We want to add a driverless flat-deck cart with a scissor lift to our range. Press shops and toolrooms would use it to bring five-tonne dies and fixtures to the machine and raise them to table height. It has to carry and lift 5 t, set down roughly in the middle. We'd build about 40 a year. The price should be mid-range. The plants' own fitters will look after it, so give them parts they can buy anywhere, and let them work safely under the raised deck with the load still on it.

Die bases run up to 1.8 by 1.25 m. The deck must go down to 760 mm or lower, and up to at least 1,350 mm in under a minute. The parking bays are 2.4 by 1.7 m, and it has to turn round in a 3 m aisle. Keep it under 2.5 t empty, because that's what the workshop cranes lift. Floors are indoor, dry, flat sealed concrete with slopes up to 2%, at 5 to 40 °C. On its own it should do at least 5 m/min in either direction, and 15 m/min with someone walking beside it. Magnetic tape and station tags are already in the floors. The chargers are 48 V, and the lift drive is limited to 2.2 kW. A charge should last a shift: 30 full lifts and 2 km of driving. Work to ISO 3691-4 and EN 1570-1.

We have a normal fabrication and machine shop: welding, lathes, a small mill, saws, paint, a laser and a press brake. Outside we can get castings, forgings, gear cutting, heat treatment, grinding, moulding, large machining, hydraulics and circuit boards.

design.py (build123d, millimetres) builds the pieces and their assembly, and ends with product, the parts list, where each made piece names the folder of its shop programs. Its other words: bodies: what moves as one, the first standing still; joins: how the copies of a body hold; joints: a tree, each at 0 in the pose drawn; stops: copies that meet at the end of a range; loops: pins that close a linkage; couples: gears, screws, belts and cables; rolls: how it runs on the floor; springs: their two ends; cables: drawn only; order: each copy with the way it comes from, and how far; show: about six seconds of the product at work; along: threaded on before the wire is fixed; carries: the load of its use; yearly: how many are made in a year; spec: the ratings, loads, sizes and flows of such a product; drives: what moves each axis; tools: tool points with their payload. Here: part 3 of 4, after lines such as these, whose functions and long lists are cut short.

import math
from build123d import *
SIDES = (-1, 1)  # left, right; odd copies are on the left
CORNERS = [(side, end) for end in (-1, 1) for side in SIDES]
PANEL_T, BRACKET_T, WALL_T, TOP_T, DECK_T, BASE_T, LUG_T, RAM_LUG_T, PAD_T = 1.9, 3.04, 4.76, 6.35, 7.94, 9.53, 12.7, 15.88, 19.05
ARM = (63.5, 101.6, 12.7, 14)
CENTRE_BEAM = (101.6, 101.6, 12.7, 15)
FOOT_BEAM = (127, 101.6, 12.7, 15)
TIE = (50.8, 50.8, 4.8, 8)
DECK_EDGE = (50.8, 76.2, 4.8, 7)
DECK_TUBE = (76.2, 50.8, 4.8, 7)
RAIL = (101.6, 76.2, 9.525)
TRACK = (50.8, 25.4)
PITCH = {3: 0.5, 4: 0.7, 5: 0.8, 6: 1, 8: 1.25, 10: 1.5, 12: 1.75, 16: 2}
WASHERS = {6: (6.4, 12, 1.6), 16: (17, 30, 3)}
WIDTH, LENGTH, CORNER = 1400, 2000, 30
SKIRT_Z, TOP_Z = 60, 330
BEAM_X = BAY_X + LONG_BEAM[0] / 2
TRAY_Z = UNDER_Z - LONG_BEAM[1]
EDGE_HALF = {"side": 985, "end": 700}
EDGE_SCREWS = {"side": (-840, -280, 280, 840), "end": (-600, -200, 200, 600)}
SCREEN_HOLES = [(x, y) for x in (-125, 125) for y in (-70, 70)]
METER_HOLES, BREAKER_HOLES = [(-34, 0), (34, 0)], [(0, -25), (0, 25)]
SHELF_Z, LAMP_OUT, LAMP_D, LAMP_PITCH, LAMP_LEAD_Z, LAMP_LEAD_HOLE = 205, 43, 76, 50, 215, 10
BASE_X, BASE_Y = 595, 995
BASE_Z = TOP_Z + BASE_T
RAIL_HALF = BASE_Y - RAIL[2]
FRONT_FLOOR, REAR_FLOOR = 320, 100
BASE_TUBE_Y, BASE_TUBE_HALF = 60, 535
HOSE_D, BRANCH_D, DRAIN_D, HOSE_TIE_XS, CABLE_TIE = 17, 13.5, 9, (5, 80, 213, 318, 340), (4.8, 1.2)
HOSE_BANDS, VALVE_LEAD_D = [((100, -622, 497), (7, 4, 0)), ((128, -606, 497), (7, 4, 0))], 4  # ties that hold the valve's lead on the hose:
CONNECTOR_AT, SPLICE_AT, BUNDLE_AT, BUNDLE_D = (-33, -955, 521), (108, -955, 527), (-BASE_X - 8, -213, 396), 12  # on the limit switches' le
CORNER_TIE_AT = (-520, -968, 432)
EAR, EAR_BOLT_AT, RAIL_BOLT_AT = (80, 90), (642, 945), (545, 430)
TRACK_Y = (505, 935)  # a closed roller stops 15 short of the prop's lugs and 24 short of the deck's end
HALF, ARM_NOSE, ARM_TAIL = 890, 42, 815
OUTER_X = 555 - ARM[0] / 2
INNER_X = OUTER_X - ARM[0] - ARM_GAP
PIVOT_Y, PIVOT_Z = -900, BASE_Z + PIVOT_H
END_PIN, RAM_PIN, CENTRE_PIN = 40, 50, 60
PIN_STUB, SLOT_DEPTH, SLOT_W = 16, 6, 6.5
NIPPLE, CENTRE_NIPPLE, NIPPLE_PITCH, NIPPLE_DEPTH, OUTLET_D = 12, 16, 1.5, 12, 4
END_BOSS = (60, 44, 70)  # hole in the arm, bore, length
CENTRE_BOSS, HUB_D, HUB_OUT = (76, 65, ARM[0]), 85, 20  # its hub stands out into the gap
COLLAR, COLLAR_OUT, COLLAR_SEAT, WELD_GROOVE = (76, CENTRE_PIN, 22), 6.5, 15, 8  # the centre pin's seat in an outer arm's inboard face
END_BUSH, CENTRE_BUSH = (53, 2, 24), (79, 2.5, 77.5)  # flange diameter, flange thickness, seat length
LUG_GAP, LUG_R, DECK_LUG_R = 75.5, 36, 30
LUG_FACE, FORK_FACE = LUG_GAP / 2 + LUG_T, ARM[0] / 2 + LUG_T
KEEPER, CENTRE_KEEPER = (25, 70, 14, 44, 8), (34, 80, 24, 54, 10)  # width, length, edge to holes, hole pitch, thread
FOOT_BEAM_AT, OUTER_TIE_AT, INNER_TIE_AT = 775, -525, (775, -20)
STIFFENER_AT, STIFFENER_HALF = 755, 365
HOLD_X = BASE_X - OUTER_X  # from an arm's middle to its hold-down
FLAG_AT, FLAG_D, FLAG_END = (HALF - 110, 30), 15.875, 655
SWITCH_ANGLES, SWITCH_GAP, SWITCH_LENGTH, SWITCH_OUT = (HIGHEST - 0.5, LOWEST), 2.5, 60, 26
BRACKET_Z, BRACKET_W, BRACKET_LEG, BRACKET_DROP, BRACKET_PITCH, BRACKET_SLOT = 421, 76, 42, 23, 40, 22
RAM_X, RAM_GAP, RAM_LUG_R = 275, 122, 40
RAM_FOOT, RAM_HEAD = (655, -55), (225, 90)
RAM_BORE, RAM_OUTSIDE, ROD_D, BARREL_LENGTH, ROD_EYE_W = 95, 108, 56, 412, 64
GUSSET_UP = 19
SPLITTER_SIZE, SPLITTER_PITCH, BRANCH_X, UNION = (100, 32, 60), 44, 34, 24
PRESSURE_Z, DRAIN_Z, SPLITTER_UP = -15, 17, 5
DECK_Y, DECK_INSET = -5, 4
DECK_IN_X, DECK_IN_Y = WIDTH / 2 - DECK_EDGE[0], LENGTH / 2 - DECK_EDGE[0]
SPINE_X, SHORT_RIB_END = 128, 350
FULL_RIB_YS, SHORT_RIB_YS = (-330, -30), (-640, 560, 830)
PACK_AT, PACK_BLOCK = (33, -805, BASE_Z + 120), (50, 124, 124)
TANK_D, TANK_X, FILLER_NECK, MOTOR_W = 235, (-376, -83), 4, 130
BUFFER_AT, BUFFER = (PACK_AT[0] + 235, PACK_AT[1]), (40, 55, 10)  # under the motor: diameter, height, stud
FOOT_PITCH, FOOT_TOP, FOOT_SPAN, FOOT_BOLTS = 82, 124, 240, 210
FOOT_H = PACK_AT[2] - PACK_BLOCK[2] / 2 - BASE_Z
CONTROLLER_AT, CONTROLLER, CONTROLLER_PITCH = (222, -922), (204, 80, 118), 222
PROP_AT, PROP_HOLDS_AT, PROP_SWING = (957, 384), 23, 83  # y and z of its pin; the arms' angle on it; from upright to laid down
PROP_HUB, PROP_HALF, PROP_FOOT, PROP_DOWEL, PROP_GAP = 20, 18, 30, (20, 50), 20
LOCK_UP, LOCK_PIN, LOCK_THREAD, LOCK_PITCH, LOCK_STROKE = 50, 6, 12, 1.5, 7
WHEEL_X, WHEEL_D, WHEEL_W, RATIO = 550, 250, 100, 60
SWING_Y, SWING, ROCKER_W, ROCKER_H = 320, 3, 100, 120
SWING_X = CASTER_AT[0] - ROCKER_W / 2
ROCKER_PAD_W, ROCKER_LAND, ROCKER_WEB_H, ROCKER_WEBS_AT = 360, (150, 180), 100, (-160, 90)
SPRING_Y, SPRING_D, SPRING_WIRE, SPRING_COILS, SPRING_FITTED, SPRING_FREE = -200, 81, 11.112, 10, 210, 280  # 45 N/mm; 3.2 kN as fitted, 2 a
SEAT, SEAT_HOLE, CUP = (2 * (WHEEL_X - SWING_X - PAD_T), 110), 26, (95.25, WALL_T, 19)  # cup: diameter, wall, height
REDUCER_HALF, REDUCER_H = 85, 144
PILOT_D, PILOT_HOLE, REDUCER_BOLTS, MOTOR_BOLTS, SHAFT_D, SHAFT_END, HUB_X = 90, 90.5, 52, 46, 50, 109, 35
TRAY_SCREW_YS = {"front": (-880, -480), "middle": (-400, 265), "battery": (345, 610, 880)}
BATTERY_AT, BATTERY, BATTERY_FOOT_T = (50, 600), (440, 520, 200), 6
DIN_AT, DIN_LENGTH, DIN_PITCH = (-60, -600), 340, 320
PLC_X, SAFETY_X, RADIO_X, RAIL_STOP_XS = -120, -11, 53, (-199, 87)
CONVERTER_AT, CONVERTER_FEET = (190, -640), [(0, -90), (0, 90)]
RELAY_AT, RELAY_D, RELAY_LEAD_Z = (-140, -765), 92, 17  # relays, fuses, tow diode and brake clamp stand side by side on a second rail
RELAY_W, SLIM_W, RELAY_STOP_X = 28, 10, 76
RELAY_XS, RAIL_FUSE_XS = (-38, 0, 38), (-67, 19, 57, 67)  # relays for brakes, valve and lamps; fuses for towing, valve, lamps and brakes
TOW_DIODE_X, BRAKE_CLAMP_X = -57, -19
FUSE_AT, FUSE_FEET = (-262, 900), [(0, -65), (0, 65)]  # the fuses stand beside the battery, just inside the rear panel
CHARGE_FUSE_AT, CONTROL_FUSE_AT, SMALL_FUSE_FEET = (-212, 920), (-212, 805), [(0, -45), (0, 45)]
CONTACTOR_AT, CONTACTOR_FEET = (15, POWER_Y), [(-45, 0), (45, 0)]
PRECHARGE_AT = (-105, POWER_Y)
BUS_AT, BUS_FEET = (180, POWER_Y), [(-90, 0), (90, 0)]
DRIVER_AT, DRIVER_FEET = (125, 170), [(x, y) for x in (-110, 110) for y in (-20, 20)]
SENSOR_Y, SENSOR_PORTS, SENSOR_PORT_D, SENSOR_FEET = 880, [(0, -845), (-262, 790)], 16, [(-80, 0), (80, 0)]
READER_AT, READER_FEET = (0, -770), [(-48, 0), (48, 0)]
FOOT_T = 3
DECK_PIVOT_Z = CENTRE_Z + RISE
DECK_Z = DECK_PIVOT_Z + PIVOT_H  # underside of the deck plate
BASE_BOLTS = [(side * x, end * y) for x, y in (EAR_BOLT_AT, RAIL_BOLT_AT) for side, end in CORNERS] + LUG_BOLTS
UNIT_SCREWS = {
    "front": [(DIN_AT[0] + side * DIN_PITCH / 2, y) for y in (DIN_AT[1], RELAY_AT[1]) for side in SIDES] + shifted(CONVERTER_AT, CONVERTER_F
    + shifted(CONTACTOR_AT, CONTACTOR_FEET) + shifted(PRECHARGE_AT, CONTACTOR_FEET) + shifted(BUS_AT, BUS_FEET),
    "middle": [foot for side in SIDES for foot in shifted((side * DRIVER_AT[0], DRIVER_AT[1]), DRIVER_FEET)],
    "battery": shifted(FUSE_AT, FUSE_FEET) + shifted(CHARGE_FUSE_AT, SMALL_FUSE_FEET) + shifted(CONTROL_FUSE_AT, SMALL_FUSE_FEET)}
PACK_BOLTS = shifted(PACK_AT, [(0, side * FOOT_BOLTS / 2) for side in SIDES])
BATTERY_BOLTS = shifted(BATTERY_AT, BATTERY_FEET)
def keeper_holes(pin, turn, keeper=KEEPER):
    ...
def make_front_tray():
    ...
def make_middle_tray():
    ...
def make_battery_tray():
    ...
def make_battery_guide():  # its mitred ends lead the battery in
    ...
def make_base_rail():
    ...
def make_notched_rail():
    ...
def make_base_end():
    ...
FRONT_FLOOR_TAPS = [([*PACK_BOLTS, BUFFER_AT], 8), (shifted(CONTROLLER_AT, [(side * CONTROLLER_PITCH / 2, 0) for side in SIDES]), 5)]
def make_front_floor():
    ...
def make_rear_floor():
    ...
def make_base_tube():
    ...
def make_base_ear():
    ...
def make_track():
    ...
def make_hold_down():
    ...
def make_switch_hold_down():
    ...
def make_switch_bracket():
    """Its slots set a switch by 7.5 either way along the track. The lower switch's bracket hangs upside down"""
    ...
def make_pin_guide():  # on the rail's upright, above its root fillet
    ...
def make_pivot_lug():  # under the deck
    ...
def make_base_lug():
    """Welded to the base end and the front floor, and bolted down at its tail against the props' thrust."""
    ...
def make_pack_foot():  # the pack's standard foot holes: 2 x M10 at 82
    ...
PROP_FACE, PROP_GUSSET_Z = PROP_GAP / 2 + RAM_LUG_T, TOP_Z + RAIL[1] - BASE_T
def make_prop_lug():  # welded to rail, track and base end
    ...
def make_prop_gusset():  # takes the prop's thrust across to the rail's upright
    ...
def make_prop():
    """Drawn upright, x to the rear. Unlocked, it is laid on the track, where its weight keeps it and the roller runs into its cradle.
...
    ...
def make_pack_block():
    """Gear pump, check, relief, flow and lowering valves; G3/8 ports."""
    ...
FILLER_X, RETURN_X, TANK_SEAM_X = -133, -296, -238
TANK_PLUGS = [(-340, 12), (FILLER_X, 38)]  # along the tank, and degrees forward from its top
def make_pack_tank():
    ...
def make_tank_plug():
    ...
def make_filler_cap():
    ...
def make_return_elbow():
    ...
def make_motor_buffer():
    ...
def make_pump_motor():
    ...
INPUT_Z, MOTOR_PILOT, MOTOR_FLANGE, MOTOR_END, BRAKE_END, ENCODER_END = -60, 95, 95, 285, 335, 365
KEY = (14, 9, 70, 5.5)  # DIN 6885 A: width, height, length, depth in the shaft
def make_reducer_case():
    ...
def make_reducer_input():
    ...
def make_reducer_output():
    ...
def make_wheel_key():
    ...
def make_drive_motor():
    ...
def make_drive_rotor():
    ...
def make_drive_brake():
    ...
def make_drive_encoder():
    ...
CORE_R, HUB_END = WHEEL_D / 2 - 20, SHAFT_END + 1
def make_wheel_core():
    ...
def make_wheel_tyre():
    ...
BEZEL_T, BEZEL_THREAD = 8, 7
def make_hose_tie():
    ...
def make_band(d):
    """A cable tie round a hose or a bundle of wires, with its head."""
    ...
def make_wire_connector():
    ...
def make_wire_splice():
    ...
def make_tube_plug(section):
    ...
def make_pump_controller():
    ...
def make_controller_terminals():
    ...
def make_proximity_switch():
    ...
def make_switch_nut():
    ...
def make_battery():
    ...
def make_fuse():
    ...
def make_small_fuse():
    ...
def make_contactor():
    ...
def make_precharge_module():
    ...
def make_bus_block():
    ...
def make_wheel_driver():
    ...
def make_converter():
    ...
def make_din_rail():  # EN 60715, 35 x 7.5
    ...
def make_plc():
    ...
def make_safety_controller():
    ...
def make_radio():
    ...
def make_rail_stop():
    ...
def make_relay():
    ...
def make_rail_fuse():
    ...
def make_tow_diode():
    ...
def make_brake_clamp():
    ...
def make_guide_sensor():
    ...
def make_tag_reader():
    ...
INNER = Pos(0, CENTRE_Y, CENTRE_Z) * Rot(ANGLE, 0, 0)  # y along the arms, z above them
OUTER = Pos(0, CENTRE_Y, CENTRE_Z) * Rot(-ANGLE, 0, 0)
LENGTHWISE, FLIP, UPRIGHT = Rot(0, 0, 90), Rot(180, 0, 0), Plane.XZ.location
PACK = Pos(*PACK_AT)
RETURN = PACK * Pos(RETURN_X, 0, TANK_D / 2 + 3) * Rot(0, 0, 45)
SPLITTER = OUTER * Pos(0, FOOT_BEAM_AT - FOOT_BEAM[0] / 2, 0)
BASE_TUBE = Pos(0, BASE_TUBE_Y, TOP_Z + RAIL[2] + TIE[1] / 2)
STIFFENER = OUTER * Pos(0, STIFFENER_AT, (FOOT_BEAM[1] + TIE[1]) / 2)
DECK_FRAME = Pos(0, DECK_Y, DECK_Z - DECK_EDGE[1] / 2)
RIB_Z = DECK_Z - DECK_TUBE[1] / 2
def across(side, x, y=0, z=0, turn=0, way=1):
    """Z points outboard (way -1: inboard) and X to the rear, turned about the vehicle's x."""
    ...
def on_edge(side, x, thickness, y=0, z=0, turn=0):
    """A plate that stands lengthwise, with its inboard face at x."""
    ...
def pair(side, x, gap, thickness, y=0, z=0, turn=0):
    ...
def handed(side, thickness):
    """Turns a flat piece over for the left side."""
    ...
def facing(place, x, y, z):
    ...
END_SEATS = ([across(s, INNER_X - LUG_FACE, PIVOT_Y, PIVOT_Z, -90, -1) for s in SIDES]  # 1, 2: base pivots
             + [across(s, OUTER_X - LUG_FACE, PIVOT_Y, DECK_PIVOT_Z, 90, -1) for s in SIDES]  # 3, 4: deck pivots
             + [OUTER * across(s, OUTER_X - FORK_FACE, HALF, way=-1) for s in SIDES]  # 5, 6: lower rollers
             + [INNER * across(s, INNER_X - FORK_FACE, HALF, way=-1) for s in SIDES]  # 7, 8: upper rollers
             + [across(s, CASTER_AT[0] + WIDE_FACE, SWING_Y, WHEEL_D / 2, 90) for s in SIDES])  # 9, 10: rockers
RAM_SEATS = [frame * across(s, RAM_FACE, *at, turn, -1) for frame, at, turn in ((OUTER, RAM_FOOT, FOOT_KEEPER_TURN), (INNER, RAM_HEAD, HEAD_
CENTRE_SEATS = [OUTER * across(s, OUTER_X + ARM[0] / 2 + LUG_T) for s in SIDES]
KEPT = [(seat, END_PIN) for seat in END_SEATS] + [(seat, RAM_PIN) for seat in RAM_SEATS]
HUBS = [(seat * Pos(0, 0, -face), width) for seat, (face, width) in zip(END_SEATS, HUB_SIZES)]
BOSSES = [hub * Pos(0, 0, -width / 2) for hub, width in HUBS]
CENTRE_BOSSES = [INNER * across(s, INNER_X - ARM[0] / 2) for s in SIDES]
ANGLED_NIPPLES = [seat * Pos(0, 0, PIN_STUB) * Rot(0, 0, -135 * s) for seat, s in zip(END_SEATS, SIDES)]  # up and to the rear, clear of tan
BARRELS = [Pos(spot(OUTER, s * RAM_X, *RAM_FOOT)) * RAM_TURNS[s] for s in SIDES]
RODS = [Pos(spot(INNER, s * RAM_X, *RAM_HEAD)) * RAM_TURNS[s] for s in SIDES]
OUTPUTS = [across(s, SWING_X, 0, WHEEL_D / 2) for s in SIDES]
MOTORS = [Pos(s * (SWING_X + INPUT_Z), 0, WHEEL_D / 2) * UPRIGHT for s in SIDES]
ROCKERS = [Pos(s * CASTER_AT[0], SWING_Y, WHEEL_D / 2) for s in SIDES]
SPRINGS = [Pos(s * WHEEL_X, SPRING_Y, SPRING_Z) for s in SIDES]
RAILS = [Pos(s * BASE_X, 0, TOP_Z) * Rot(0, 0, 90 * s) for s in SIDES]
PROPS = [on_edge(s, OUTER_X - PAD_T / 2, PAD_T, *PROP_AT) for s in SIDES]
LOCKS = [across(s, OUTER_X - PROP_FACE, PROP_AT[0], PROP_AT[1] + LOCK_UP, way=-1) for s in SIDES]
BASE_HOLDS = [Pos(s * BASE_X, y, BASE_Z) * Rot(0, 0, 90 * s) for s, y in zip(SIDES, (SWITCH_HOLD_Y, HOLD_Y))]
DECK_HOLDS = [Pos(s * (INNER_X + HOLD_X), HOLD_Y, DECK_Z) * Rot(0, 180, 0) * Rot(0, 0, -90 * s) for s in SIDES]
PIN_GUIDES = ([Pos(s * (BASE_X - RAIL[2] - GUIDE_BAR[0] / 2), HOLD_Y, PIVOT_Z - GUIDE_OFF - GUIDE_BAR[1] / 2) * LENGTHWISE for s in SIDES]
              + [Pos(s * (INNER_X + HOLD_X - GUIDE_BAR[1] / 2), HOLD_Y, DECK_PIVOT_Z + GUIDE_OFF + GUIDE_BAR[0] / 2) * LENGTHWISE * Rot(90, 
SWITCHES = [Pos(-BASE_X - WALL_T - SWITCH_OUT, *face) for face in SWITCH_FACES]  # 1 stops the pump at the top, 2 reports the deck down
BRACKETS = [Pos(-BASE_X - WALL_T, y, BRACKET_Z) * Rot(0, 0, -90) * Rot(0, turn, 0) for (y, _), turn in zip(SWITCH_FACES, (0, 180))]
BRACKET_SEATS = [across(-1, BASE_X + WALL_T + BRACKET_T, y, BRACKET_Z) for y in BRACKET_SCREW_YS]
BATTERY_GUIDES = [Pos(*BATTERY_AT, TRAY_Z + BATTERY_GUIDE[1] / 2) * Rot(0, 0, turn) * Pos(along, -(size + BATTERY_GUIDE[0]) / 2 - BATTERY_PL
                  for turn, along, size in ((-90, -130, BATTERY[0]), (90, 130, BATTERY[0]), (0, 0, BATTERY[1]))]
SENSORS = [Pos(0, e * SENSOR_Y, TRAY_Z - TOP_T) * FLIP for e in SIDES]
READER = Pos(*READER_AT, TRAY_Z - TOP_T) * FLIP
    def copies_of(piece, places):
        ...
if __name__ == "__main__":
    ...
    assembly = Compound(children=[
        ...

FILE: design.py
        *copies_of(make_rocker_plate(), [on_edge(s, SWING_X + ROCKER_W - PAD_T, PAD_T, SWING_Y, WHEEL_D / 2) for s in SIDES]),  # Rocker plate
        *copies_of(make_rocker_web(), [rocker * Pos(0, y + PAD_T / 2, 0) * UPRIGHT for rocker in ROCKERS for y in ROCKER_WEBS_AT]),  # Rocker web
        *copies_of(make_rocker_boss(), BOSSES[8:]),  # Rocker boss
        *copies_of(make_spring_seat(), [spring * Pos(0, 0, -PAD_T) for spring in SPRINGS]),  # Spring seat
        *copies_of(make_spring_pad(), [spring * Pos(0, 0, SPRING_FITTED) for spring in SPRINGS]),  # Spring pad
        *copies_of(make_spring_cup(), [spring * Pos(0, 0, z) for z in (0, SPRING_FITTED - CUP[2]) for spring in SPRINGS]),  # Spring cup
        *copies_of(make_drive_spring(), SPRINGS),  # Drive spring
        *copies_of(make_reducer_case(), OUTPUTS),  # Reducer case
        *copies_of(make_reducer_output(), OUTPUTS),  # Reducer output
        *copies_of(make_reducer_input(), MOTORS),  # Reducer input
        *copies_of(make_drive_motor(), MOTORS),  # Drive motor
        *copies_of(make_drive_rotor(), MOTORS),  # Drive rotor
        *copies_of(make_drive_brake(), MOTORS),  # Drive brake
        *copies_of(make_drive_encoder(), MOTORS),  # Drive encoder
        *copies_of(make_cap_screw(12, 35), [output * Pos(x * REDUCER_BOLTS, y * REDUCER_BOLTS, PAD_T) for output in OUTPUTS for x, y in CORNERS]),  # Reducer screw
        *copies_of(make_cap_screw(8, 25), [motor * Pos(x * MOTOR_BOLTS, y * MOTOR_BOLTS, MOTOR_FLANGE) for motor in MOTORS for x, y in CORNERS]),  # Motor screw
        *copies_of(make_wheel_key(), [output * Pos(0, SHAFT_D / 2 - KEY[3], (HUB_X + SHAFT_END) / 2) for output in OUTPUTS]),  # Wheel key
        *copies_of(make_wheel_core(), OUTPUTS),  # Wheel core
        *copies_of(make_wheel_tyre(), OUTPUTS),  # Wheel tyre
        *copies_of(make_wheel_washer(), [output * Pos(0, 0, HUB_END) for output in OUTPUTS]),  # Wheel washer
        *copies_of(make_hex_bolt(12, 30), [output * Pos(0, 0, HUB_END + TOP_T) for output in OUTPUTS]),  # Wheel bolt

        Pos(0, 0, TRAY_Z - TOP_T) * make_front_tray(),  # Front tray-1
        Pos(0, 0, TRAY_Z - TOP_T) * make_middle_tray(),  # Middle tray-1
        Pos(0, 0, TRAY_Z - TOP_T) * make_battery_tray(),  # Battery tray-1
        *copies_of(make_battery_guide(), BATTERY_GUIDES),  # Battery guide
        *copies_of(make_button_screw(6, 16), [Pos(s * BEAM_X, y, TRAY_Z - TOP_T) * FLIP for ys in TRAY_SCREW_YS.values() for y in ys for s in SIDES]),  # Tray screw
        Pos(*BATTERY_AT, TRAY_Z) * make_battery(),  # Battery-1
        *copies_of(make_button_screw(6, 12), [Pos(x, y, TRAY_Z + BATTERY_FOOT_T) for x, y in BATTERY_BOLTS]),  # Battery screw
        *copies_of(make_din_rail(), [Pos(DIN_AT[0], y, TRAY_Z) for y in (DIN_AT[1], RELAY_AT[1])]),  # DIN rail
        Pos(PLC_X, DIN_AT[1], TRAY_Z) * make_plc(),  # PLC-1
        Pos(SAFETY_X, DIN_AT[1], TRAY_Z) * make_safety_controller(),  # Safety controller-1
        Pos(RADIO_X, DIN_AT[1], TRAY_Z) * make_radio(),  # Radio receiver-1
        *copies_of(make_rail_stop(), [Pos(x, DIN_AT[1], TRAY_Z) for x in RAIL_STOP_XS] + [Pos(RELAY_AT[0] + s * RELAY_STOP_X, RELAY_AT[1], TRAY_Z) for s in SIDES]),  # Rail stop
        Pos(*CONVERTER_AT, TRAY_Z) * make_converter(),  # Converter-1
        *copies_of(make_relay(), [Pos(RELAY_AT[0] + x, RELAY_AT[1], TRAY_Z) for x in RELAY_XS]),  # Relay
        *copies_of(make_rail_fuse(), [Pos(RELAY_AT[0] + x, RELAY_AT[1], TRAY_Z) for x in RAIL_FUSE_XS]),  # Rail fuse
        Pos(RELAY_AT[0] + TOW_DIODE_X, RELAY_AT[1], TRAY_Z) * make_tow_diode(),  # Tow diode-1
        Pos(RELAY_AT[0] + BRAKE_CLAMP_X, RELAY_AT[1], TRAY_Z) * make_brake_clamp(),  # Brake clamp-1
        Pos(*FUSE_AT, TRAY_Z) * make_fuse(),  # Main fuse-1
        Pos(*CHARGE_FUSE_AT, TRAY_Z) * make_small_fuse(),  # Charge fuse-1
        Pos(*CONTROL_FUSE_AT, TRAY_Z) * make_small_fuse(),  # Control fuse-1
        Pos(*CONTACTOR_AT, TRAY_Z) * make_contactor(),  # Contactor-1
        Pos(*PRECHARGE_AT, TRAY_Z) * make_precharge_module(),  # Precharge module-1
        Pos(*BUS_AT, TRAY_Z) * make_bus_block(),  # Bus block-1
        *copies_of(make_wheel_driver(), [Pos(s * DRIVER_AT[0], DRIVER_AT[1], TRAY_Z) for s in SIDES]),  # Wheel driver
        *copies_of(make_guide_sensor(), SENSORS),  # Guide sensor
        READER * make_tag_reader(),  # Tag reader-1
        *copies_of(make_button_screw(5, 8), [Pos(x, y, TRAY_Z + (1 if k < 4 else FOOT_T)) for k, (x, y) in enumerate(sum(UNIT_SCREWS.values(), []))]),  # Unit screw
        *copies_of(make_button_screw(5, 8), [sensor * Pos(x, y, FOOT_T) for sensor, feet in zip([*SENSORS, READER], (SENSOR_FEET, SENSOR_FEET, READER_FEET)) for x, y in feet]),  # Sensor screw

        RAILS[0] * make_notched_rail(),  # Notched rail-1
        RAILS[1] * make_base_rail(),  # Base rail-1
        *copies_of(make_base_end(), [Pos(0, e * (BASE_Y - RAIL[2] / 2), TOP_Z + RAIL[1] / 2) for e in SIDES]),  # Base end
        Pos(0, 0, TOP_Z) * make_front_floor(),  # Front floor-1
        Pos(0, RAIL_HALF - REAR_FLOOR / 2, TOP_Z) * make_rear_floor(),  # Rear floor-1
        BASE_TUBE * make_base_tube(),  # Base tube-1
        *copies_of(make_tube_plug(TIE), [tube * Rot(0, 0, 90 - 90 * s) * Pos(half, 0, 0) for tube, half in ((BASE_TUBE, BASE_TUBE_HALF), (STIFFENER, STIFFENER_HALF)) for s in SIDES]),  # Tube plug
        *copies_of(make_hose_tie(), [BASE_TUBE * Pos(x, 0, 0) for x in HOSE_TIE_XS]),  # Hose tie
        *copies_of(make_band(HOSE_D + VALVE_LEAD_D), [Pos(0, 0, VALVE_LEAD_D / 2) * Plane(place, x_dir=Vector(0, 0, 1).cross(Vector(way)), z_dir=way).location for place, way in HOSE_BANDS]),  # Hose band

        *copies_of(make_band(BUNDLE_D), [Pos(*BUNDLE_AT) * UPRIGHT, across(1, *CORNER_TIE_AT)]),  # Wire tie
        Pos(*CONNECTOR_AT) * make_wire_connector(),  # Wire connector-1
        Pos(*SPLICE_AT) * make_wire_splice(),  # Wire splice-1
        *copies_of(make_base_ear(), [Pos(s * EAR_BOLT_AT[0], e * EAR_BOLT_AT[1], TOP_Z) * handed(s, BASE_T) for s, e in CORNERS]),  # Base ear
        *copies_of(make_washer(16), [Pos(x, y, BASE_Z) for x, y in BASE_BOLTS]),  # Base washer
        *copies_of(make_hex_bolt(16, 35), [Pos(x, y, BASE_Z + WASHERS[16][2]) for x, y in BASE_BOLTS]),  # Base bolt
        *copies_of(make_track(), [Pos(s * x, sum(TRACK_Y) / 2, z) * LENGTHWISE for x, z in ((OUTER_X, BASE_Z + TRACK[1] / 2), (INNER_X, DECK_Z - TRACK[1] / 2)) for s in SIDES]),  # Track
        BASE_HOLDS[0] * make_switch_hold_down(),  # Switch hold-down-1
        *copies_of(make_hold_down(), BASE_HOLDS[1:] + DECK_HOLDS),  # Hold-down
        *copies_of(make_pin_guide(), PIN_GUIDES),  # Pin guide
        *copies_of(make_base_lug(), [place for s in SIDES for place in pair(s, INNER_X, LUG_GAP, LUG_T, PIVOT_Y, PIVOT_Z, -90)]),  # Base lug
        *copies_of(make_pivot_lug(), [place for s in SIDES for place in pair(s, OUTER_X, LUG_GAP, LUG_T, PIVOT_Y, DECK_PIVOT_Z, 90)]),  # Pivot lug
        *copies_of(make_proximity_switch(), SWITCHES),  # Limit switch
        *copies_of(make_switch_bracket(), BRACKETS),  # Switch bracket
        *copies_of(make_switch_nut(), [bracket * Pos(0, -SWITCH_OUT, BRACKET_DROP) * nut for bracket in BRACKETS for nut in (Location(), Pos(0, 0, -BRACKET_T) * FLIP)]),  # Switch nut
        *copies_of(make_washer(6), BRACKET_SEATS),  # Bracket washer
        *copies_of(make_cap_screw(6, 12), [seat * Pos(0, 0, WASHERS[6][2]) for seat in BRACKET_SEATS]),  # Bracket screw
        *copies_of(make_prop_lug(), [place for s in SIDES for place in pair(s, OUTER_X, PROP_GAP, RAM_LUG_T, *PROP_AT)]),  # Prop lug
        *copies_of(make_prop_gusset(), [Pos(s * (OUTER_X + PROP_FACE), TRACK_Y[1], PROP_GUSSET_Z) * handed(s, BASE_T) for s in SIDES]),  # Prop gusset
        *copies_of(make_dowel(), [across(s, OUTER_X - PROP_DOWEL[1] / 2, *PROP_AT) for s in SIDES]),  # Prop dowel
        *copies_of(make_prop(), PROPS),  # Prop
        *copies_of(make_plunger_body(), LOCKS),  # Plunger body
        *copies_of(make_plunger_pin(), LOCKS),  # Plunger pin

        *copies_of(make_inner_arm(), [INNER * Pos(s * INNER_X, 0, 0) * LENGTHWISE for s in SIDES]),  # Inner arm
        *copies_of(make_outer_arm(), [OUTER * Pos(s * OUTER_X, 0, 0) * LENGTHWISE * Rot(90 - 90 * s, 0, 0) for s in SIDES]),  # Outer arm
        *copies_of(make_arm_strap(), [OUTER * Pos(s * OUTER_X, 0, ARM[1] / 2) * LENGTHWISE for s in SIDES]),  # Arm strap
        *copies_of(make_arm_collar(), [OUTER * across(s, OUTER_X - ARM[0] / 2 - COLLAR_OUT) for s in SIDES]),  # Arm collar
        *copies_of(make_keeper_doubler(), [seat * Pos(0, 0, -LUG_T) for seat in CENTRE_SEATS]),  # Keeper doubler
        *copies_of(make_end_boss(), BOSSES[:4]),  # End boss
        *copies_of(make_centre_boss(), CENTRE_BOSSES),  # Centre boss
        *copies_of(make_fork_cheek(), [INNER * place for s in SIDES for place in pair(s, INNER_X, ARM[0], LUG_T, HALF)]),  # Fork cheek
        *copies_of(make_foot_cheek(), [OUTER * place for s in SIDES for place in pair(s, OUTER_X, ARM[0], LUG_T, HALF)]),  # Foot cheek
        OUTER * across(-1, OUTER_X + FORK_FACE, *FLAG_AT) * make_switch_flag(),  # Switch flag-1
        INNER * make_centre_beam(),  # Centre beam-1
        INNER * Pos(0, *INNER_TIE_AT) * make_inner_tie(),  # Inner tie-1
        *copies_of(make_head_lug(), [INNER * place for s in SIDES for place in pair(s, RAM_X, RAM_GAP, RAM_LUG_T, *RAM_HEAD)]),  # Head lug
        *copies_of(make_gusset(), [INNER * Pos(s * (INNER_X - ARM[0] / 2), CENTRE_BEAM[0] / 2, z) * handed(s, PAD_T) for s in SIDES for z in (GUSSET_UP, -GUSSET_UP - PAD_T)]),  # Gusset
        OUTER * Pos(0, FOOT_BEAM_AT, 0) * make_foot_beam(),  # Foot beam-1
        STIFFENER * make_foot_stiffener(),  # Foot stiffener-1
        *copies_of(make_rest_pad(), [OUTER * Pos(s * INNER_X, FOOT_BEAM_AT, FOOT_BEAM[1] / 2) for s in SIDES]),  # Rest pad
        OUTER * Pos(0, OUTER_TIE_AT, 0) * make_outer_tie(),  # Outer tie-1
        *copies_of(make_foot_lug(), [OUTER * place for s in SIDES for place in pair(s, RAM_X, RAM_GAP, RAM_LUG_T, *RAM_FOOT)]),  # Foot lug
        *copies_of(make_roller(), BOSSES[4:8]),  # Roller
        *copies_of(make_bush(END_PIN, END_BOSS[1], *END_BUSH), [hub * turn * Pos(0, 0, width / 2) for hub, width in HUBS for turn in (Location(), FLIP)]),  # End bush
        *copies_of(make_bush(CENTRE_PIN, CENTRE_BOSS[1], *CENTRE_BUSH, grooved=True), [boss * Pos(0, 0, CENTRE_BOSS[2] + HUB_OUT) for boss in CENTRE_BOSSES]),  # Centre bush
        *copies_of(make_end_pin(), END_SEATS[:8]),  # End pin
        *copies_of(make_rocker_pin(), END_SEATS[8:]),  # Rocker pin
        *copies_of(make_cylinder_pin(), RAM_SEATS),  # Cylinder pin
        *copies_of(make_centre_pin(), CENTRE_SEATS),  # Centre pin
        *copies_of(make_keeper(), [seat * Pos(d / 2 - SLOT_DEPTH, 0, 0) for seat, d in KEPT]),  # Keeper
        *copies_of(make_cap_screw(8, 16), [seat * Pos(x, y, TOP_T) for seat, d in KEPT for x, y in keeper_holes(d, 0)]),  # Keeper screw
        *copies_of(make_centre_keeper(), [seat * Pos(CENTRE_PIN / 2 - SLOT_DEPTH, 0, 0) for seat in CENTRE_SEATS]),  # Centre keeper
        *copies_of(make_cap_screw(10, 16), [seat * Pos(x, y, TOP_T) for seat in CENTRE_SEATS for x, y in keeper_holes(CENTRE_PIN, 0, CENTRE_KEEPER)]),  # Centre keeper screw
        *copies_of(make_angled_nipple(), ANGLED_NIPPLES),  # Angled nipple
        *copies_of(make_nipple(NIPPLE), [seat * Pos(0, 0, PIN_STUB) for seat in END_SEATS[2:] + RAM_SEATS]),  # Grease nipple
        *copies_of(make_nipple(CENTRE_NIPPLE), [seat * Pos(0, 0, PIN_STUB) for seat in CENTRE_SEATS]),  # Centre nipple

        *copies_of(make_cylinder_barrel(), BARRELS),  # Cylinder barrel
        *copies_of(make_cylinder_rod(), RODS),  # Cylinder rod
        *copies_of(make_rod_eye(), RODS),  # Rod eye
        *copies_of(make_rod_spacer(), [rod * across(s, ROD_EYE_W / 2 + 0.25) for rod in RODS for s in SIDES]),  # Rod spacer
        SPLITTER * make_splitter(),  # Splitter-1
        *copies_of(make_cap_screw(6, 45), [SPLITTER * Pos(s * SPLITTER_PITCH / 2, -SPLITTER_SIZE[1], SPLITTER_UP) * UPRIGHT for s in SIDES]),  # Splitter screw
        Pos(*PACK_AT[:2], BASE_Z) * make_pack_foot(),  # Pack foot-1
        *copies_of(make_cap_screw(10, 20), [Pos(PACK_AT[0], PACK_AT[1] + s * FOOT_PITCH / 2, BASE_Z + FOOT_H - WALL_T) * FLIP for s in SIDES]),  # Pack screw
        *copies_of(make_cap_screw(8, 16), [Pos(x, y, BASE_Z + WALL_T) for x, y in PACK_BOLTS]),  # Foot screw
        PACK * make_pack_block(),  # Valve block-1
        PACK * make_pack_tank(),  # Oil tank-1
        PACK * Pos(FILLER_X, 0, TANK_D / 2 + FILLER_NECK) * make_filler_cap(),  # Filler cap-1
        RETURN * make_return_elbow(),  # Return elbow-1
        *copies_of(make_tank_plug(), [PACK * Pos(x, 0, 0) * Rot(lean, 0, 0) * Pos(0, 0, TANK_D / 2 + 2) for x, lean in TANK_PLUGS]),  # Tank plug
        PACK * make_pump_motor(),  # Pump motor-1
        Pos(*BUFFER_AT, BASE_Z) * make_motor_buffer(),  # Motor buffer-1
        Pos(*CONTROLLER_AT, BASE_Z) * make_pump_controller(),  # Pump controller-1
        Pos(*CONTROLLER_AT, BASE_Z + CONTROLLER[2]) * make_controller_terminals(),  # Controller terminals-1
        *copies_of(make_button_screw(5, 10), [Pos(x, y, BASE_Z + FOOT_T) for x, y in FRONT_FLOOR_TAPS[1][0]]),  # Controller screw

        Pos(0, DECK_Y, DECK_Z) * make_deck_plate(),  # Deck plate-1
        *copies_of(make_deck_end(), [DECK_FRAME * Rot(0, 0, turn) * Pos(0, (DECK_EDGE[0] - LENGTH) / 2, 0) for turn in (0, 180)]),  # Deck end
        *copies_of(make_deck_side(), [DECK_FRAME * Rot(0, 0, 90 * s) * Pos(0, (DECK_EDGE[0] - WIDTH) / 2, 0) for s in SIDES]),  # Deck side
        *copies_of(make_deck_spine(), [Pos(s * SPINE_X, DECK_Y, RIB_Z) * LENGTHWISE for s in SIDES]),  # Deck spine
        *copies_of(make_middle_rib(), [Pos(0, y, RIB_Z) for y in FULL_RIB_YS + SHORT_RIB_YS]),  # Middle rib
        *copies_of(make_outer_rib(), [Pos(s * (SPINE_FACE + DECK_IN_X) / 2, y, RIB_Z) for y in FULL_RIB_YS for s in SIDES]),  # Outer rib
        *copies_of(make_short_rib(), [Pos(s * (SPINE_FACE + SHORT_RIB_END) / 2, y, RIB_Z) for y in SHORT_RIB_YS for s in SIDES]),  # Short rib
        *copies_of(make_tube_plug(DECK_TUBE), [Pos(s * SHORT_RIB_END, y, RIB_Z) * Rot(0, 0, 90 - 90 * s) for y in SHORT_RIB_YS for s in SIDES]),  # Rib plug
        *copies_of(make_track_rib(), [Pos(s * (INNER_X + HOLD_X + WALL_T + DECK_TUBE[0] / 2), sum(TRACK_RIB_Y) / 2, RIB_Z) * LENGTHWISE for s in SIDES]),  # Track rib
    ])


# ---------------------------------------------------------------- Pieces

YELLOW, FRAME_GREY, BASE_GREY, DECK_GREY = "#f7d308 paint", "#41464e paint", "#666e7c paint", "#9ba8b2 paint"
S235, S355, C45, ALLOY = "mild steel S235", "structural steel S355", "steel C45", "alloy steel 42CrMo4"
MADE = [
    (S355, YELLOW, ["Top plate", "Long beam", "Cross beam", "Flat beam", "Diaphragm", "Caster web", "Caster pad", "Rocker pad", "Spring pad", "Nut plate"]),
    (S235, YELLOW, ["Left wall", "Right wall", "Beam cap", "Side carrier", "End carrier", "Seam strip", "Lamp shelf", "Front panel", "Rear panel"]),
    (S235, "#e6e8ee paint", ["Instrument plate"]),
    (S235, FRAME_GREY, ["Front tray", "Middle tray", "Battery tray", "Battery guide"]),
    (S235, BASE_GREY, ["Base rail", "Notched rail", "Base end", "Rear floor", "Base ear", "Pack foot"]),
    (S235, FRAME_GREY, ["Base tube", "Hold-down", "Switch hold-down", "Switch bracket", "Switch flag", "Pin guide", "Rest pad"]),
    (S355, BASE_GREY, ["Front floor", "Base lug", "Pivot lug", "Track", "Prop", "Prop lug", "Prop gusset"]),
    (S355, FRAME_GREY, ["Inner arm", "Outer arm", "Arm collar", "Keeper doubler", "End boss", "Centre boss", "Fork cheek", "Foot cheek", "Centre beam", "Inner tie", "Head lug",
                        "Gusset", "Foot beam", "Foot stiffener", "Outer tie", "Foot lug", "Drive mount", "Drive hanger", "Swing arm", "Rocker plate", "Rocker web", "Rocker boss", "Spring seat", "Spring cup"]),
    (S355, DECK_GREY, ["Deck plate", "Deck end", "Deck side", "Deck spine", "Middle rib", "Outer rib", "Short rib", "Track rib"]),
    (ALLOY, "blackened steel", ["End pin", "Rocker pin", "Cylinder pin", "Centre pin"]),
    (C45, "blackened steel", ["Roller", "Rod spacer"]),
    (S235, "blackened steel", ["Keeper", "Centre keeper", "Wheel washer"]),
    ("spring steel", "blackened steel", ["Drive spring"]),
    (S355, FRAME_GREY, ["Arm strap"])]
# All screws go in with medium threadlocker, but those in plastics.
STANDARD = {
    "ISO7380 M3x8": ["Instrument screw"], "ISO7380 M4x8": ["Socket screw"], "ISO7380 M4x16": ["Lamp screw"],
    "ISO7380 M5x8": ["Unit screw", "Sensor screw"], "ISO7380 M5x10": ["Controller screw"], "ISO7380 M6x12": ["Panel screw", "Battery screw"],
    "ISO7380 M6x16": ["Edge screw", "Tray screw"], "ISO4762 M6x12": ["Bracket screw"], "ISO4762 M6x45": ["Splitter screw"], "ISO4762 M8x16": ["Keeper screw", "Foot screw"],
    "ISO4762 M8x25": ["Motor screw"], "ISO4762 M10x20": ["Pack screw"], "ISO4762 M10x16": ["Centre keeper screw"], "ISO4762 M12x35": ["Reducer screw"], "ISO4762 M16x30": ["Mount bolt"],
    "ISO4017 M12x30": ["Wheel bolt"], "ISO4017 M16x30": ["Caster bolt"], "ISO4017 M16x35": ["Base bolt"],
    "ISO7089 M6": ["Bracket washer"], "ISO7089 M16": ["Base washer"], "ISO2338 20x50": ["Prop dowel"], "ISO4035 M12x1": ["Switch nut", "Antenna nut", "Tow socket nut"]}
CYLINDER = "single-acting hydraulic cylinder 95/56 x 240, 25 MPa, with bushed eyes and burst valve"
POWER_PACK = "hydraulic power pack 48 V 2.2 kW brushless, 5 L/min, relief 22 MPa, 12 L tank, 24 V lowering valve with manual override"
MOTOR = "brushless servo motor 48 V 1 kW, 110 frame, 6.4 N m, with 24 V 8 N m brake and 1000-line safety encoder"
REDUCER = "helical-bevel reducer 60:1, 640 N m, with wheel bearings for 25 kN"
CASTER = "twin-wheel swivel castor 150 x 55, crowned polyurethane 75 Shore D, 2500 kg"
WHEEL = "polyurethane drive wheel 250 x 100, 95 Shore A on cast iron, 2300 kg"
PLUNGER = "spring index plunger M12x1.5 with 6 pin"
SCREEN, METER = "10-inch touchscreen 24 V 7 W", "battery meter 48 V"
LAMP, PUMP_CONTROLLER = "LED signal lamp with buzzer 24 V 3 W", "brushless motor controller 48 V 100 A with I/O and safe torque off"
END_EDGE, SIDE_EDGE = (f"safety edge {2 * EDGE_HALF[where]} long on its rail, two-channel" for where in ("end", "side"))
BLACK, LIGHT = "#17181b plastic", "#d9dade plastic"


def thread(d, start, way, length, male=False, pitch=None):
    return {"male": male, "d": d, "pitch": pitch or PITCH[d], "from": list(start), "to": [a + length * b for a, b in zip(start, way)]}


def unit(name, material, finish, grams, threads=()):
    return {"bought": name, "material": material, "finish": finish, "grams": grams, **({"threads": list(threads)} if threads else {})}


UP, DOWN, FORE, AFT = (0, 0, 1), (0, 0, -1), (0, -1, 0), (0, 1, 0)
BOUGHT = {
    "Cylinder barrel": unit(CYLINDER, "steel", "#24211f paint", 12500),
    "Cylinder rod": unit(CYLINDER, "steel", "chrome", 9300),
    "Rod eye": unit(CYLINDER, "steel", "#24211f paint", 1700),
    "Splitter": unit("hydraulic splitter block G3/8 with drain gallery and unions, 25 MPa", "steel", "zinc steel", 1600),
    "Valve block": unit(POWER_PACK, "aluminium", "aluminium", 4500, [thread(10, (0, s * FOOT_PITCH / 2, -PACK_BLOCK[2] / 2), UP, 20) for s in SIDES]),
    "Oil tank": unit(POWER_PACK, "steel", "#101114 paint", 15000),
    "Filler cap": unit(POWER_PACK, "PA6", "#e51c23 plastic", 30),
    "Return elbow": unit(POWER_PACK, "steel", "zinc steel", 60),
    "Tank plug": unit(POWER_PACK, "steel", "zinc steel", 12),
    "Pump motor": unit(POWER_PACK, "aluminium", "#141518 paint", 14000),
    "Pump controller": unit(PUMP_CONTROLLER, "aluminium", "#d5d3dc paint", 1800),
    "Controller terminals": unit(PUMP_CONTROLLER, "PA6", "#5fcf9a plastic", 80),
    "Reducer case": unit(REDUCER, "cast iron", "#b4b8bc paint", 12000, [thread(12, (x * REDUCER_BOLTS, y * REDUCER_BOLTS, 0), DOWN, 22) for x, y in CORNERS]
                         + [thread(8, (-REDUCER_HALF, x * MOTOR_BOLTS, INPUT_Z + y * MOTOR_BOLTS), (1, 0, 0), 18) for x, y in CORNERS]),
    "Reducer input": unit(REDUCER, "steel", "steel", 300),
    "Reducer output": unit(REDUCER, "steel", "steel", 6200, [thread(12, (0, 0, SHAFT_END), DOWN, 30)]),
    "Drive motor": unit(MOTOR, "aluminium", "#b4b8bc paint", 5500),
    "Drive rotor": unit(MOTOR, "steel", "steel", 3000),
    "Drive brake": unit(MOTOR, "steel", "blackened steel", 1800),
    "Drive encoder": unit(MOTOR, "aluminium", "#17181b paint", 250),
    "Wheel key": unit("parallel key DIN 6885 A 14 x 9 x 70", "steel", "steel", 66),
    "Wheel core": unit(WHEEL, "cast iron", "#2b2d31 paint", 11500),
    "Wheel tyre": unit(WHEEL, "polyurethane", "#b8402a plastic", 1750),
    "Caster plate": unit(CASTER, "steel", "zinc steel", 3800),
    "Caster fork": unit(CASTER, "steel", "zinc steel", 5800),
    "Caster wheel": unit(CASTER, "polyurethane on cast iron", "#b8402a plastic", 4500),
    "End bush": unit("steel-backed bronze flanged bush 40 x 44 x 26, bore E7, 140 MPa", "bronze", "bronze", 72),
    "Centre bush": unit("steel-backed bronze flanged bush 60 x 65 x 80, bore E7 with grease groove, 140 MPa", "bronze", "bronze", 370),
    "Grease nipple": unit("cone grease nipple M12x1.5", "steel", "zinc steel", 11, [thread(NIPPLE, (0, 0, 0), DOWN, 7, True, NIPPLE_PITCH)]),
    "Centre nipple": unit("cone grease nipple M16x1.5", "steel", "zinc steel", 19, [thread(CENTRE_NIPPLE, (0, 0, 0), DOWN, 7, True, NIPPLE_PITCH)]),
    "Angled nipple": unit("cone grease nipple M12x1.5, 90 degrees", "steel", "zinc steel", 20, [thread(NIPPLE, (0, 0, 0), DOWN, 7, True, NIPPLE_PITCH)]),
    "Plunger body": unit(PLUNGER, "steel", "blackened steel", 16, [thread(LOCK_THREAD, (0, 0, 0), DOWN, 15, True, LOCK_PITCH)]),
    "Plunger pin": unit(PLUNGER, "steel", BLACK, 14),
    "Motor buffer": unit("rubber buffer 40 x 55 with stud M8", "rubber NBR", "black rubber", 95, [thread(8, (0, 0, 0), DOWN, BUFFER[2], True)]),
    "Eye bolt": unit("eye bolt DIN 580 M16", "steel", "zinc steel", 290, [thread(16, (0, 0, 0), DOWN, 27, True)]),
    "Touchscreen": unit(SCREEN, "ABS", "#969c9e plastic", 950, [thread(3, (x, y, 0), UP, BEZEL_THREAD) for x, y in SCREEN_HOLES]),
    "Screen glass": unit(SCREEN, "glass", "#8b93a8 plastic", 60),
    "Screen gasket": unit(SCREEN, "foam", "black rubber", 1),
    "Battery meter": unit(METER, "ABS", BLACK, 60, [thread(3, (x, y, 0), UP, BEZEL_THREAD) for x, y in METER_HOLES]),
    "Meter display": unit(METER, "acrylic", "#f0604e plastic", 2),
    "Breaker": unit("panel circuit breaker 80 V DC 10 A", "PA6", "white plastic", 70, [thread(3, (x, y, 0), UP, BEZEL_THREAD) for x, y in BREAKER_HOLES]),
    "Stop button": unit("emergency stop mushroom head, 22 mm", "PA6", "#e8183c plastic", 40, [thread(22, (0, 0, 0), DOWN, 20, True, 1.5)]),
    "Stop contacts": unit("contact block 2 NC 24 V 6 A with M22 mounting nut", "PA6", BLACK, 45, [thread(22, (0, 0, 0), DOWN, 20, False, 1.5)]),
    "Release key": unit("key switch head, 22 mm, spring return", "zinc", "chrome", 60, [thread(22, (0, 0, 0), DOWN, 20, True, 1.5)]),
    "Key contacts": unit("contact block 2 NO 24 V 6 A with M22 mounting nut", "PA6", BLACK, 45, [thread(22, (0, 0, 0), DOWN, 20, False, 1.5)]),
    "Isolator knob": unit("padlockable knob for a battery isolator, 22 mm", "PA6", "#e8183c plastic", 60, [thread(22, (0, 0, 0), DOWN, 20, True, 1.5)]),
    "Isolator": unit("battery isolator 60 V 250 A with M10 studs", "PA6", BLACK, 300, [thread(22, (0, 0, 0), DOWN, 20, False, 1.5)]),
    "Antenna": unit("puck antenna 433 MHz with M12 stud", "ABS", BLACK, 60, [thread(12, (0, 0, 0), DOWN, 16, True, 1)]),
    "Tow socket": unit("capped M12 power socket, T-coded, 63 V 12 A", "brass", "nickel", 30, [thread(12, (0, 0, 0), DOWN, 16, True, 1)]),
    "Charge socket": unit("capped charging socket 60 V 50 A, two poles and two pilot contacts", "PA6", "#2c2624 plastic", 80),
    "Lamp base": unit(LAMP, "ABS", "#a5dcb4 plastic", 70, [thread(4, (0, s * LAMP_PITCH / 2, 0), UP, 11) for s in SIDES]),
    "Lamp dome": unit(LAMP, "PC", "white plastic", 60),
    "End edge rail": unit(END_EDGE, "aluminium", "#4a4436 paint", 1000, [thread(6, (x, 0, 0), FORE, 12) for x in EDGE_SCREWS["end"]]),
    "End safety edge": unit(END_EDGE, "rubber EPDM", "black rubber", 1000),
    "Side edge rail": unit(SIDE_EDGE, "aluminium", "#4a4436 paint", 950, [thread(6, (x, 0, 0), FORE, 12) for x in EDGE_SCREWS["side"]]),
    "Side safety edge": unit(SIDE_EDGE, "rubber EPDM", "black rubber", 1400),
    "Limit switch": unit("inductive proximity switch M12, 24 V, 4 mm range", "brass", "nickel", 35, [thread(12, (0, 0, 0), DOWN, SWITCH_LENGTH, True, 1)]),
    "Battery": unit("LiFePO4 battery 48 V 100 Ah, 200 A, with BMS protection and thermistors", "steel", "#24262b paint", 56000),
    "Main fuse": unit("ANL fuse 80 V 150 A in its holder", "PA6", BLACK, 250),
    "Charge fuse": unit("MIDI fuse 58 V 50 A in its holder", "PA6", BLACK, 70),
    "Control fuse": unit("MIDI fuse 58 V 23 A in its holder", "PA6", BLACK, 70),
    "Contactor": unit("DC contactor 48 V 200 A, 24 V coil, with mirror contact", "PA6", BLACK, 450),
    "Precharge module": unit("precharge relay 24 V with resistor 22 ohm 50 W", "aluminium", "aluminium", 220),
    "Bus block": unit("two-pole distribution block 48 V 200 A with branch fuses", "PA6", "#7d828a plastic", 600),
    "Wheel driver": unit("brushless servo driver 48 V 30 A, 60 A peak, CAN, encoder output, safe torque off", "aluminium", "#7f8c9a paint", 2200),
    "Converter": unit("DC-DC converter 48 V to 24 V 240 W", "aluminium", "aluminium", 800),
    "DIN rail": unit("DIN rail EN 60715 35 x 7.5 x 340", "steel", "zinc steel", 115),
    "PLC": unit("PLC 24 V 10 W with CAN and RS485, rail clip", "ABS", LIGHT, 500),
    "Safety controller": unit("two-channel safety controller 24 V 6 A with safe speed monitor for two axes and their difference, rail clip", "ABS", "#f0c400 plastic", 420),
    "Radio receiver": unit("radio remote receiver 24 V 2 W with two-channel stop and hold-to-run outputs, rail clip", "ABS", "#7d828a plastic", 200),
    "Rail stop": unit("DIN rail end clamp, 8 wide", "PA6", "#7d828a plastic", 12),
    "Relay": unit("relay 24 V DC with two changeover contacts 8 A, on its socket, rail clip", "PA6", LIGHT, 80),
    "Rail fuse": unit("fuse terminal 24 V for 5 x 20 fuses, rail clip", "PA6", BLACK, 20),
    "Tow diode": unit("diode terminal 24 V 5 A, rail clip", "PA6", "#7d828a plastic", 20),
    "Brake clamp": unit("terminal with 33 V suppressor diode, rail clip", "PA6", "#7d828a plastic", 20),
    "Guide sensor": unit("magnetic tape guide sensor 24 V 2 W", "aluminium", "#17181b paint", 260),
    "Tag reader": unit("RFID station reader 24 V 2 W", "ABS", BLACK, 220),
    "Hose tie": unit("cable tie 4.8 x 300", "PA6", "white plastic", 2),
    "Edge tie": unit("cable tie 4.8 x 250", "PA6", "white plastic", 2),
    "Side edge tie": unit("cable tie 4.8 x 200", "PA6", "white plastic", 1),
    "Hose band": unit("cable tie 4.8 x 120", "PA6", "white plastic", 1),
    "Wire tie": unit("cable tie 4.8 x 100", "PA6", "white plastic", 1),
    "Wire connector": unit("in-line plug and socket, 3 poles", "PA6", "#e6dfd0 plastic", 5),
    "Wire splice": unit("insulated butt splice", "PA6", "#f0b020 plastic", 3),
    "Port grommet": unit("push-in grommet for a 50 mm hole", "rubber EPDM", "black rubber", 8),
    "Tray grommet": unit("push-in grommet for a 16 mm hole", "rubber EPDM", "black rubber", 1),
    "Lamp grommet": unit("push-in grommet for a 10 mm hole", "rubber EPDM", "black rubber", 0.4),
    "Tube plug": unit("ribbed tube plug 50.8 x 50.8", "LDPE", BLACK, 11),
    "Rib plug": unit("ribbed tube plug 76.2 x 50.8", "LDPE", BLACK, 16)}
PIECES = {
    **{name: {"folder": name.lower().replace(" ", "_").replace("-", "_"), "material": material, "finish": finish} for material, finish, names in MADE for name in names},
    **{name: {"bought": size} for size, names in STANDARD.items() for name in names},
    **BOUGHT}
PIECES["Socket screw"]["finish"] = "blackened steel"
PIECES["Panel screw"]["finish"] = "zinc steel"
PIECES["Prop lug"]["threads"] = [thread(LOCK_THREAD, (0, LOCK_UP, 0), UP, RAM_LUG_T, pitch=LOCK_PITCH)]


# ---------------------------------------------------------------- Bodies, joins and order of assembly

def n(piece, *numbers):
    return [f"{piece}-{k}" for k in numbers]


def run(piece, first, last):
    return n(piece, *range(first, last + 1))


def each(number, *pieces):
    return [f"{piece}-{number}" for piece in pieces]


def two(piece, k):
    """The k-th pair of copies."""
    return n(piece, 2 * k - 1, 2 * k)


def four(piece, k):
    return run(piece, 4 * k - 3, 4 * k)


def pinned(k):
    """Pin k (end pins, rocker pins, then cylinder pins) with its keeper, screws and nipple."""
    shaft = (run("End pin", 1, 8) + run("Rocker pin", 1, 2) + run("Cylinder pin", 1, 4))[k - 1]
    return [shaft, f"Keeper-{k}", *two("Keeper screw", k), f"Angled nipple-{k}" if k <= 2 else f"Grease nipple-{k - 2}"]


def joined(how, copies, *others):
    return [[a, b, how] for a in copies for b in others]


def put(copies, way=None, travel=300):
    copies = [copies] if isinstance(copies, str) else copies
    return {"put": copies, **({"from": list(way), "travel": travel} if way else {})}


def group(name, *steps):
    return {"group": name, "steps": list(steps)}


def guided(copies, *path):
    return {"put": copies, "path": [list(move) for move in path]}


WAYS_OUT = {3: [(0, 0, -200), (0, -400, 0)], 5: [(0, 60, 0), (0, 0, 150), (0, 500, 0)], 7: [(0, 60, 0), (0, 0, -200), (0, 500, 0)], 9: [], 1: [(0, 0, 200)], 11: [], 13: []}


def pinning(k):
    """The keeper is laid in the pin's slot, the two are pushed home, and the screws follow."""
    seat, (shaft, keeper, *screws, nipple) = KEPT[k - 1][0], pinned(k)
    out = WAYS_OUT[k - 1 + k % 2]
    return [group(f"pin {k}", put(shaft), put(keeper, facing(seat, 1, 0, 0), 20), put(nipple, facing(seat, 0, 0, 1), 20)),
            guided([f"@pin {k}"], facing(seat, 0, 0, 107 if k <= 8 else 160), *out), guided(screws, facing(seat, 0, 0, 45), *out)]


def bushing(k):
    return [put(bush, facing(END_SEATS[k - 1], 0, 0, way), 30) for bush, way in zip(two("End bush", k), (1, -1))]


NAMED = list(zip((1, 2), SIDES, ("left", "right")))
RAIL_NAMES = ["Notched rail-1", "Base rail-1"]
CASTER_NAMES = ["front left", "front right", "rear left", "rear right"]
ON_RAIL = ["Rail stop-1", *each(1, "PLC", "Safety controller", "Radio receiver"), "Rail stop-2"]
ON_RELAY_RAIL = ["Rail stop-3", *each(1, "Rail fuse", "Tow diode", "Relay", "Brake clamp"), *each(2, "Relay", "Rail fuse"), *each(3, "Relay", "Rail fuse"), "Rail fuse-4", "Rail stop-4"]  # from left to right
DECK_RIBS = run("Deck spine", 1, 2) + run("Middle rib", 1, 5) + run("Outer rib", 1, 4) + run("Short rib", 1, 6) + run("Track rib", 1, 2)
BODIES = {
    "chassis": ["Top plate-1"],
    "inner frame": run("Inner arm", 1, 2) + run("End boss", 1, 2) + run("Centre boss", 1, 2) + run("Fork cheek", 1, 4) + ["Centre beam-1", "Inner tie-1"]
    + run("Head lug", 1, 4) + run("Gusset", 1, 4) + run("End bush", 1, 4) + run("Centre bush", 1, 2) + run("Rod spacer", 1, 4) + [c for k in (7, 8, 13, 14) for c in pinned(k)],
    "outer frame": run("Outer arm", 1, 2) + run("Arm strap", 1, 2) + run("End boss", 3, 4) + run("Arm collar", 1, 2) + run("Keeper doubler", 1, 2) + run("Foot cheek", 1, 4)
    + each(1, "Foot beam", "Foot stiffener", "Outer tie", "Splitter", "Switch flag") + run("Foot lug", 1, 4)
    + run("End bush", 5, 8) + run("Centre pin", 1, 2) + run("Centre keeper", 1, 2) + run("Centre keeper screw", 1, 4) + run("Centre nipple", 1, 2)
    + run("Splitter screw", 1, 2) + run("Rest pad", 1, 2) + run("Tube plug", 3, 4) + [c for k in (5, 6, 11, 12) for c in pinned(k)],
    "deck": ["Deck plate-1"] + run("Deck end", 1, 2) + run("Deck side", 1, 2) + DECK_RIBS + run("Track", 3, 4) + run("Hold-down", 2, 3) + run("Pin guide", 3, 4)
    + run("Pivot lug", 1, 4) + run("Rib plug", 1, 6) + pinned(3) + pinned(4)}
for k, s, side in NAMED:
    BODIES |= {
        f"{side} barrel": each(k, "Cylinder barrel"), f"{side} rod": each(k, "Cylinder rod", "Rod eye"), f"{side} prop": each(k, "Prop"), f"{side} plunger": each(k, "Plunger pin"),
        f"{side} lower roller": n("Roller", k) + two("End bush", k + 4), f"{side} upper roller": n("Roller", k + 2) + two("End bush", k + 6),
        f"{side} rocker": each(k, "Swing arm", "Rocker plate", "Rocker boss", "Spring seat", "Spring cup", "Reducer case", "Drive motor", "Drive brake", "Drive encoder") + two("Rocker web", k)
        + two("End bush", k + 8) + four("Reducer screw", k) + four("Motor screw", k),
        f"{side} wheel": each(k, "Reducer output", "Wheel key", "Wheel core", "Wheel tyre", "Wheel washer", "Wheel bolt"), f"{side} rotor": each(k, "Drive rotor", "Reducer input")}
for k, name in enumerate(CASTER_NAMES, 1):
    BODIES |= {f"{name} fork": each(k, "Caster fork"), **{f"{name} caster wheel {j}": [wheel] for j, wheel in enumerate(two("Caster wheel", k), 1)}}

# Welds are MAG fillets, with a throat of 7 on the cylinders' lugs and 8.5 round the foot beam's ends; the centre bosses are welded round their hubs,
# and flush on the arms' inboard faces; the collars' grooves are filled. The deck plate and the instrument plate are stitched.
# The arms' straps and gussets have a throat of 5.5, unbroken and carried round their ends.
JOINS = (
    joined("weld", ["Left wall-1", "Right wall-1"] + run("Long beam", 1, 2) + run("Cross beam", 1, 3) + ["Flat beam-1"] + run("Nut plate", 1, 14) + run("Diaphragm", 1, 2) + run("Caster web", 1, 12)
           + run("Spring pad", 1, 2), "Top plate-1")
    + joined("weld", run("Cross beam", 1, 3) + ["Flat beam-1"], *run("Long beam", 1, 2))
    + joined("weld", ["Instrument plate-1"], "Front panel-1")
    + joined("weld", run("Base end", 1, 2) + ["Front floor-1", "Rear floor-1", "Base tube-1"], *RAIL_NAMES) + joined("weld", run("Base lug", 1, 4), "Base end-1")
    + joined("weld", ["Base end-1"] + run("Base lug", 1, 4), "Front floor-1") + joined("weld", ["Rear floor-1"] + run("Prop lug", 1, 4) + run("Prop gusset", 1, 2), "Base end-2")
    + joined("weld", run("Battery guide", 1, 3), "Battery tray-1") + joined("weld", ["Switch flag-1"], "Foot cheek-2")
    + joined("weld", run("Head lug", 1, 4) + run("Gusset", 1, 4) + run("Inner arm", 1, 2), "Centre beam-1") + joined("weld", n("Fork cheek", 1, 3), "Inner tie-1")
    + joined("weld", run("Foot lug", 1, 4) + n("Foot cheek", 1, 3) + run("Rest pad", 1, 2) + ["Foot stiffener-1"], "Foot beam-1") + joined("weld", run("Outer arm", 1, 2), "Outer tie-1")
    + joined("weld", run("Deck end", 1, 2) + run("Deck side", 1, 2) + DECK_RIBS + run("Track", 3, 4) + run("Hold-down", 2, 3) + run("Pivot lug", 1, 4), "Deck plate-1")
    + joined("weld", run("Deck side", 1, 2) + run("Deck spine", 1, 2), *run("Deck end", 1, 2)) + joined("weld", run("Middle rib", 1, 5), *run("Deck spine", 1, 2))
    + joined("weld", run("Pivot lug", 1, 4), "Deck end-1") + joined("weld", run("Track rib", 1, 2), "Deck end-2")
    + joined("tie", run("Hose tie", 1, 5), "Base tube-1") + joined("tie", run("Edge tie", 1, 2), "End safety edge-1")
    + [["Port grommet-5", "Front floor-1", "press"], ["Tray grommet-1", "Front tray-1", "press"], ["Tray grommet-2", "Battery tray-1", "press"]]
    + joined("clamp", ON_RAIL, "DIN rail-1") + joined("clamp", ON_RELAY_RAIL, "DIN rail-2"))
for k, s, side in NAMED:
    wall = f"{side.title()} wall-1"
    JOINS += (
        joined("weld", n("Caster web", *range(k, 13, 2)) + n("Caster pad", k, k + 2) + each(k, "Diaphragm", "Rocker pad"), wall, f"Long beam-{k}")
        + joined("weld", n("Beam cap", k, 5 - k), f"Long beam-{k}")
        + joined("weld", n("Caster web", k, k + 2), f"Caster pad-{k}") + joined("weld", n("Caster web", k + 4, k + 6), f"Rocker pad-{k}")
        + joined("weld", n("Caster web", k + 8, k + 10), f"Caster pad-{k + 2}") + joined("weld", n("Nut plate", k + 8), f"Caster web-{k + 2}")
        + joined("weld", each(k, "Spring cup", "Swing arm"), f"Spring seat-{k}") + joined("weld", n("Spring cup", k + 2), f"Spring pad-{k}")
        + joined("weld", n("Side carrier", k) + run("End carrier", 1, 2) + n("Seam strip", k, 5 - k) + n("Lamp shelf", k), wall)
        + joined("weld", n("Base ear", k, k + 2) + two("Prop lug", k) + each(k, "Track", "Pin guide", "Prop gusset") + [("Switch hold-down-1", "Hold-down-1")[k - 1]], RAIL_NAMES[k - 1])
        + joined("weld", two("Prop lug", k), f"Track-{k}") + joined("weld", n("Prop gusset", k), f"Prop lug-{2 * k}") + joined("press", n("Prop dowel", k), *two("Prop lug", k))
        + joined("weld", each(k, "End boss", "Centre boss") + two("Fork cheek", k) + two("Gusset", k), f"Inner arm-{k}") + joined("weld", two("Gusset", k), f"Head lug-{2 * k}")
        + joined("weld", n("End boss", k + 2) + each(k, "Arm strap", "Arm collar", "Keeper doubler") + two("Foot cheek", k), f"Outer arm-{k}")
        + joined("weld", n("Outer rib", k, k + 2) + n("Short rib", k, k + 2, k + 4), f"Deck spine-{k}") + joined("weld", n("Outer rib", k, k + 2), f"Deck side-{k}")
        + joined("weld", n("Outer rib", k + 2) + n("Hold-down", k + 1), f"Track rib-{k}") + joined("weld", n("Pin guide", k + 2), f"Hold-down-{k + 1}")
        + joined("weld", two("Drive hanger", k), f"Drive mount-{k}") + joined("weld", two("Rocker web", k) + n("Rocker boss", k), *each(k, "Swing arm", "Rocker plate"))
        + joined("press", two("Port grommet", k), f"Long beam-{k}") + joined("tie", n("Side edge tie", k), f"Side safety edge-{k}")
        + joined("press", n("Lamp grommet", k), wall) + joined("press", n("Tube plug", k), "Base tube-1") + joined("press", n("Tube plug", k + 2), "Foot stiffener-1"))
for k, hub in enumerate(run("End boss", 1, 4) + run("Roller", 1, 4) + run("Rocker boss", 1, 2), 1):
    JOINS += joined("press", two("End bush", k), hub)
JOINS += [[f"Centre bush-{k}", f"Centre boss-{k}", "press"] for k in (1, 2)]
JOINS += [[f"Rib plug-{k}", f"Short rib-{k}", "press"] for k in range(1, 7)]


def castering(k):
    """A caster's bolts go in sideways over its wheels."""
    return [put(each(k, "Caster plate", "Caster fork") + two("Caster wheel", k), DOWN),
            *[guided(four("Caster bolt", k)[j - 1::2], (0, 0, -32), (40 * s, 0, 0), (0, 0, -200)) for j, s, _ in NAMED]]


def drive_unit(k, s, side):
    out, inward = (s, 0, 0), (-s, 0, 0)
    return [
        group(f"{side} gearmotor", put(each(k, "Reducer case", "Reducer input", "Reducer output")),
              put(each(k, "Drive motor", "Drive rotor", "Drive brake", "Drive encoder"), FORE, 60), put(four("Motor screw", k), FORE, 40)),
        group(f"{side} spring seat", put(f"Spring seat-{k}"), put(f"Spring cup-{k}", UP, 20)),
        group(f"{side} rocker", put(f"Swing arm-{k}"), put(two("Rocker web", k), out, 50), put(f"Rocker plate-{k}", out, 50), put(f"Rocker boss-{k}", out, 130), put(f"@{side} spring seat", out, 50),
              *bushing(k + 8), put(f"@{side} gearmotor", inward, 130), put(four("Reducer screw", k), out, 40), put(f"Wheel key-{k}", facing(OUTPUTS[k - 1], 0, 1, 0), 20),
              put(each(k, "Wheel core", "Wheel tyre"), out, 100), put(f"Wheel washer-{k}", out, 20), put(f"Wheel bolt-{k}", out, 40)),
        group(f"{side} drive", put(f"Drive mount-{k}"), put(two("Drive hanger", k), DOWN, 50), put(f"@{side} rocker", DOWN, 200), *pinning(k + 8), put(f"Drive spring-{k}", UP, 30)),
        put(f"@{side} drive", DOWN), put(four("Mount bolt", k), DOWN, 40)]
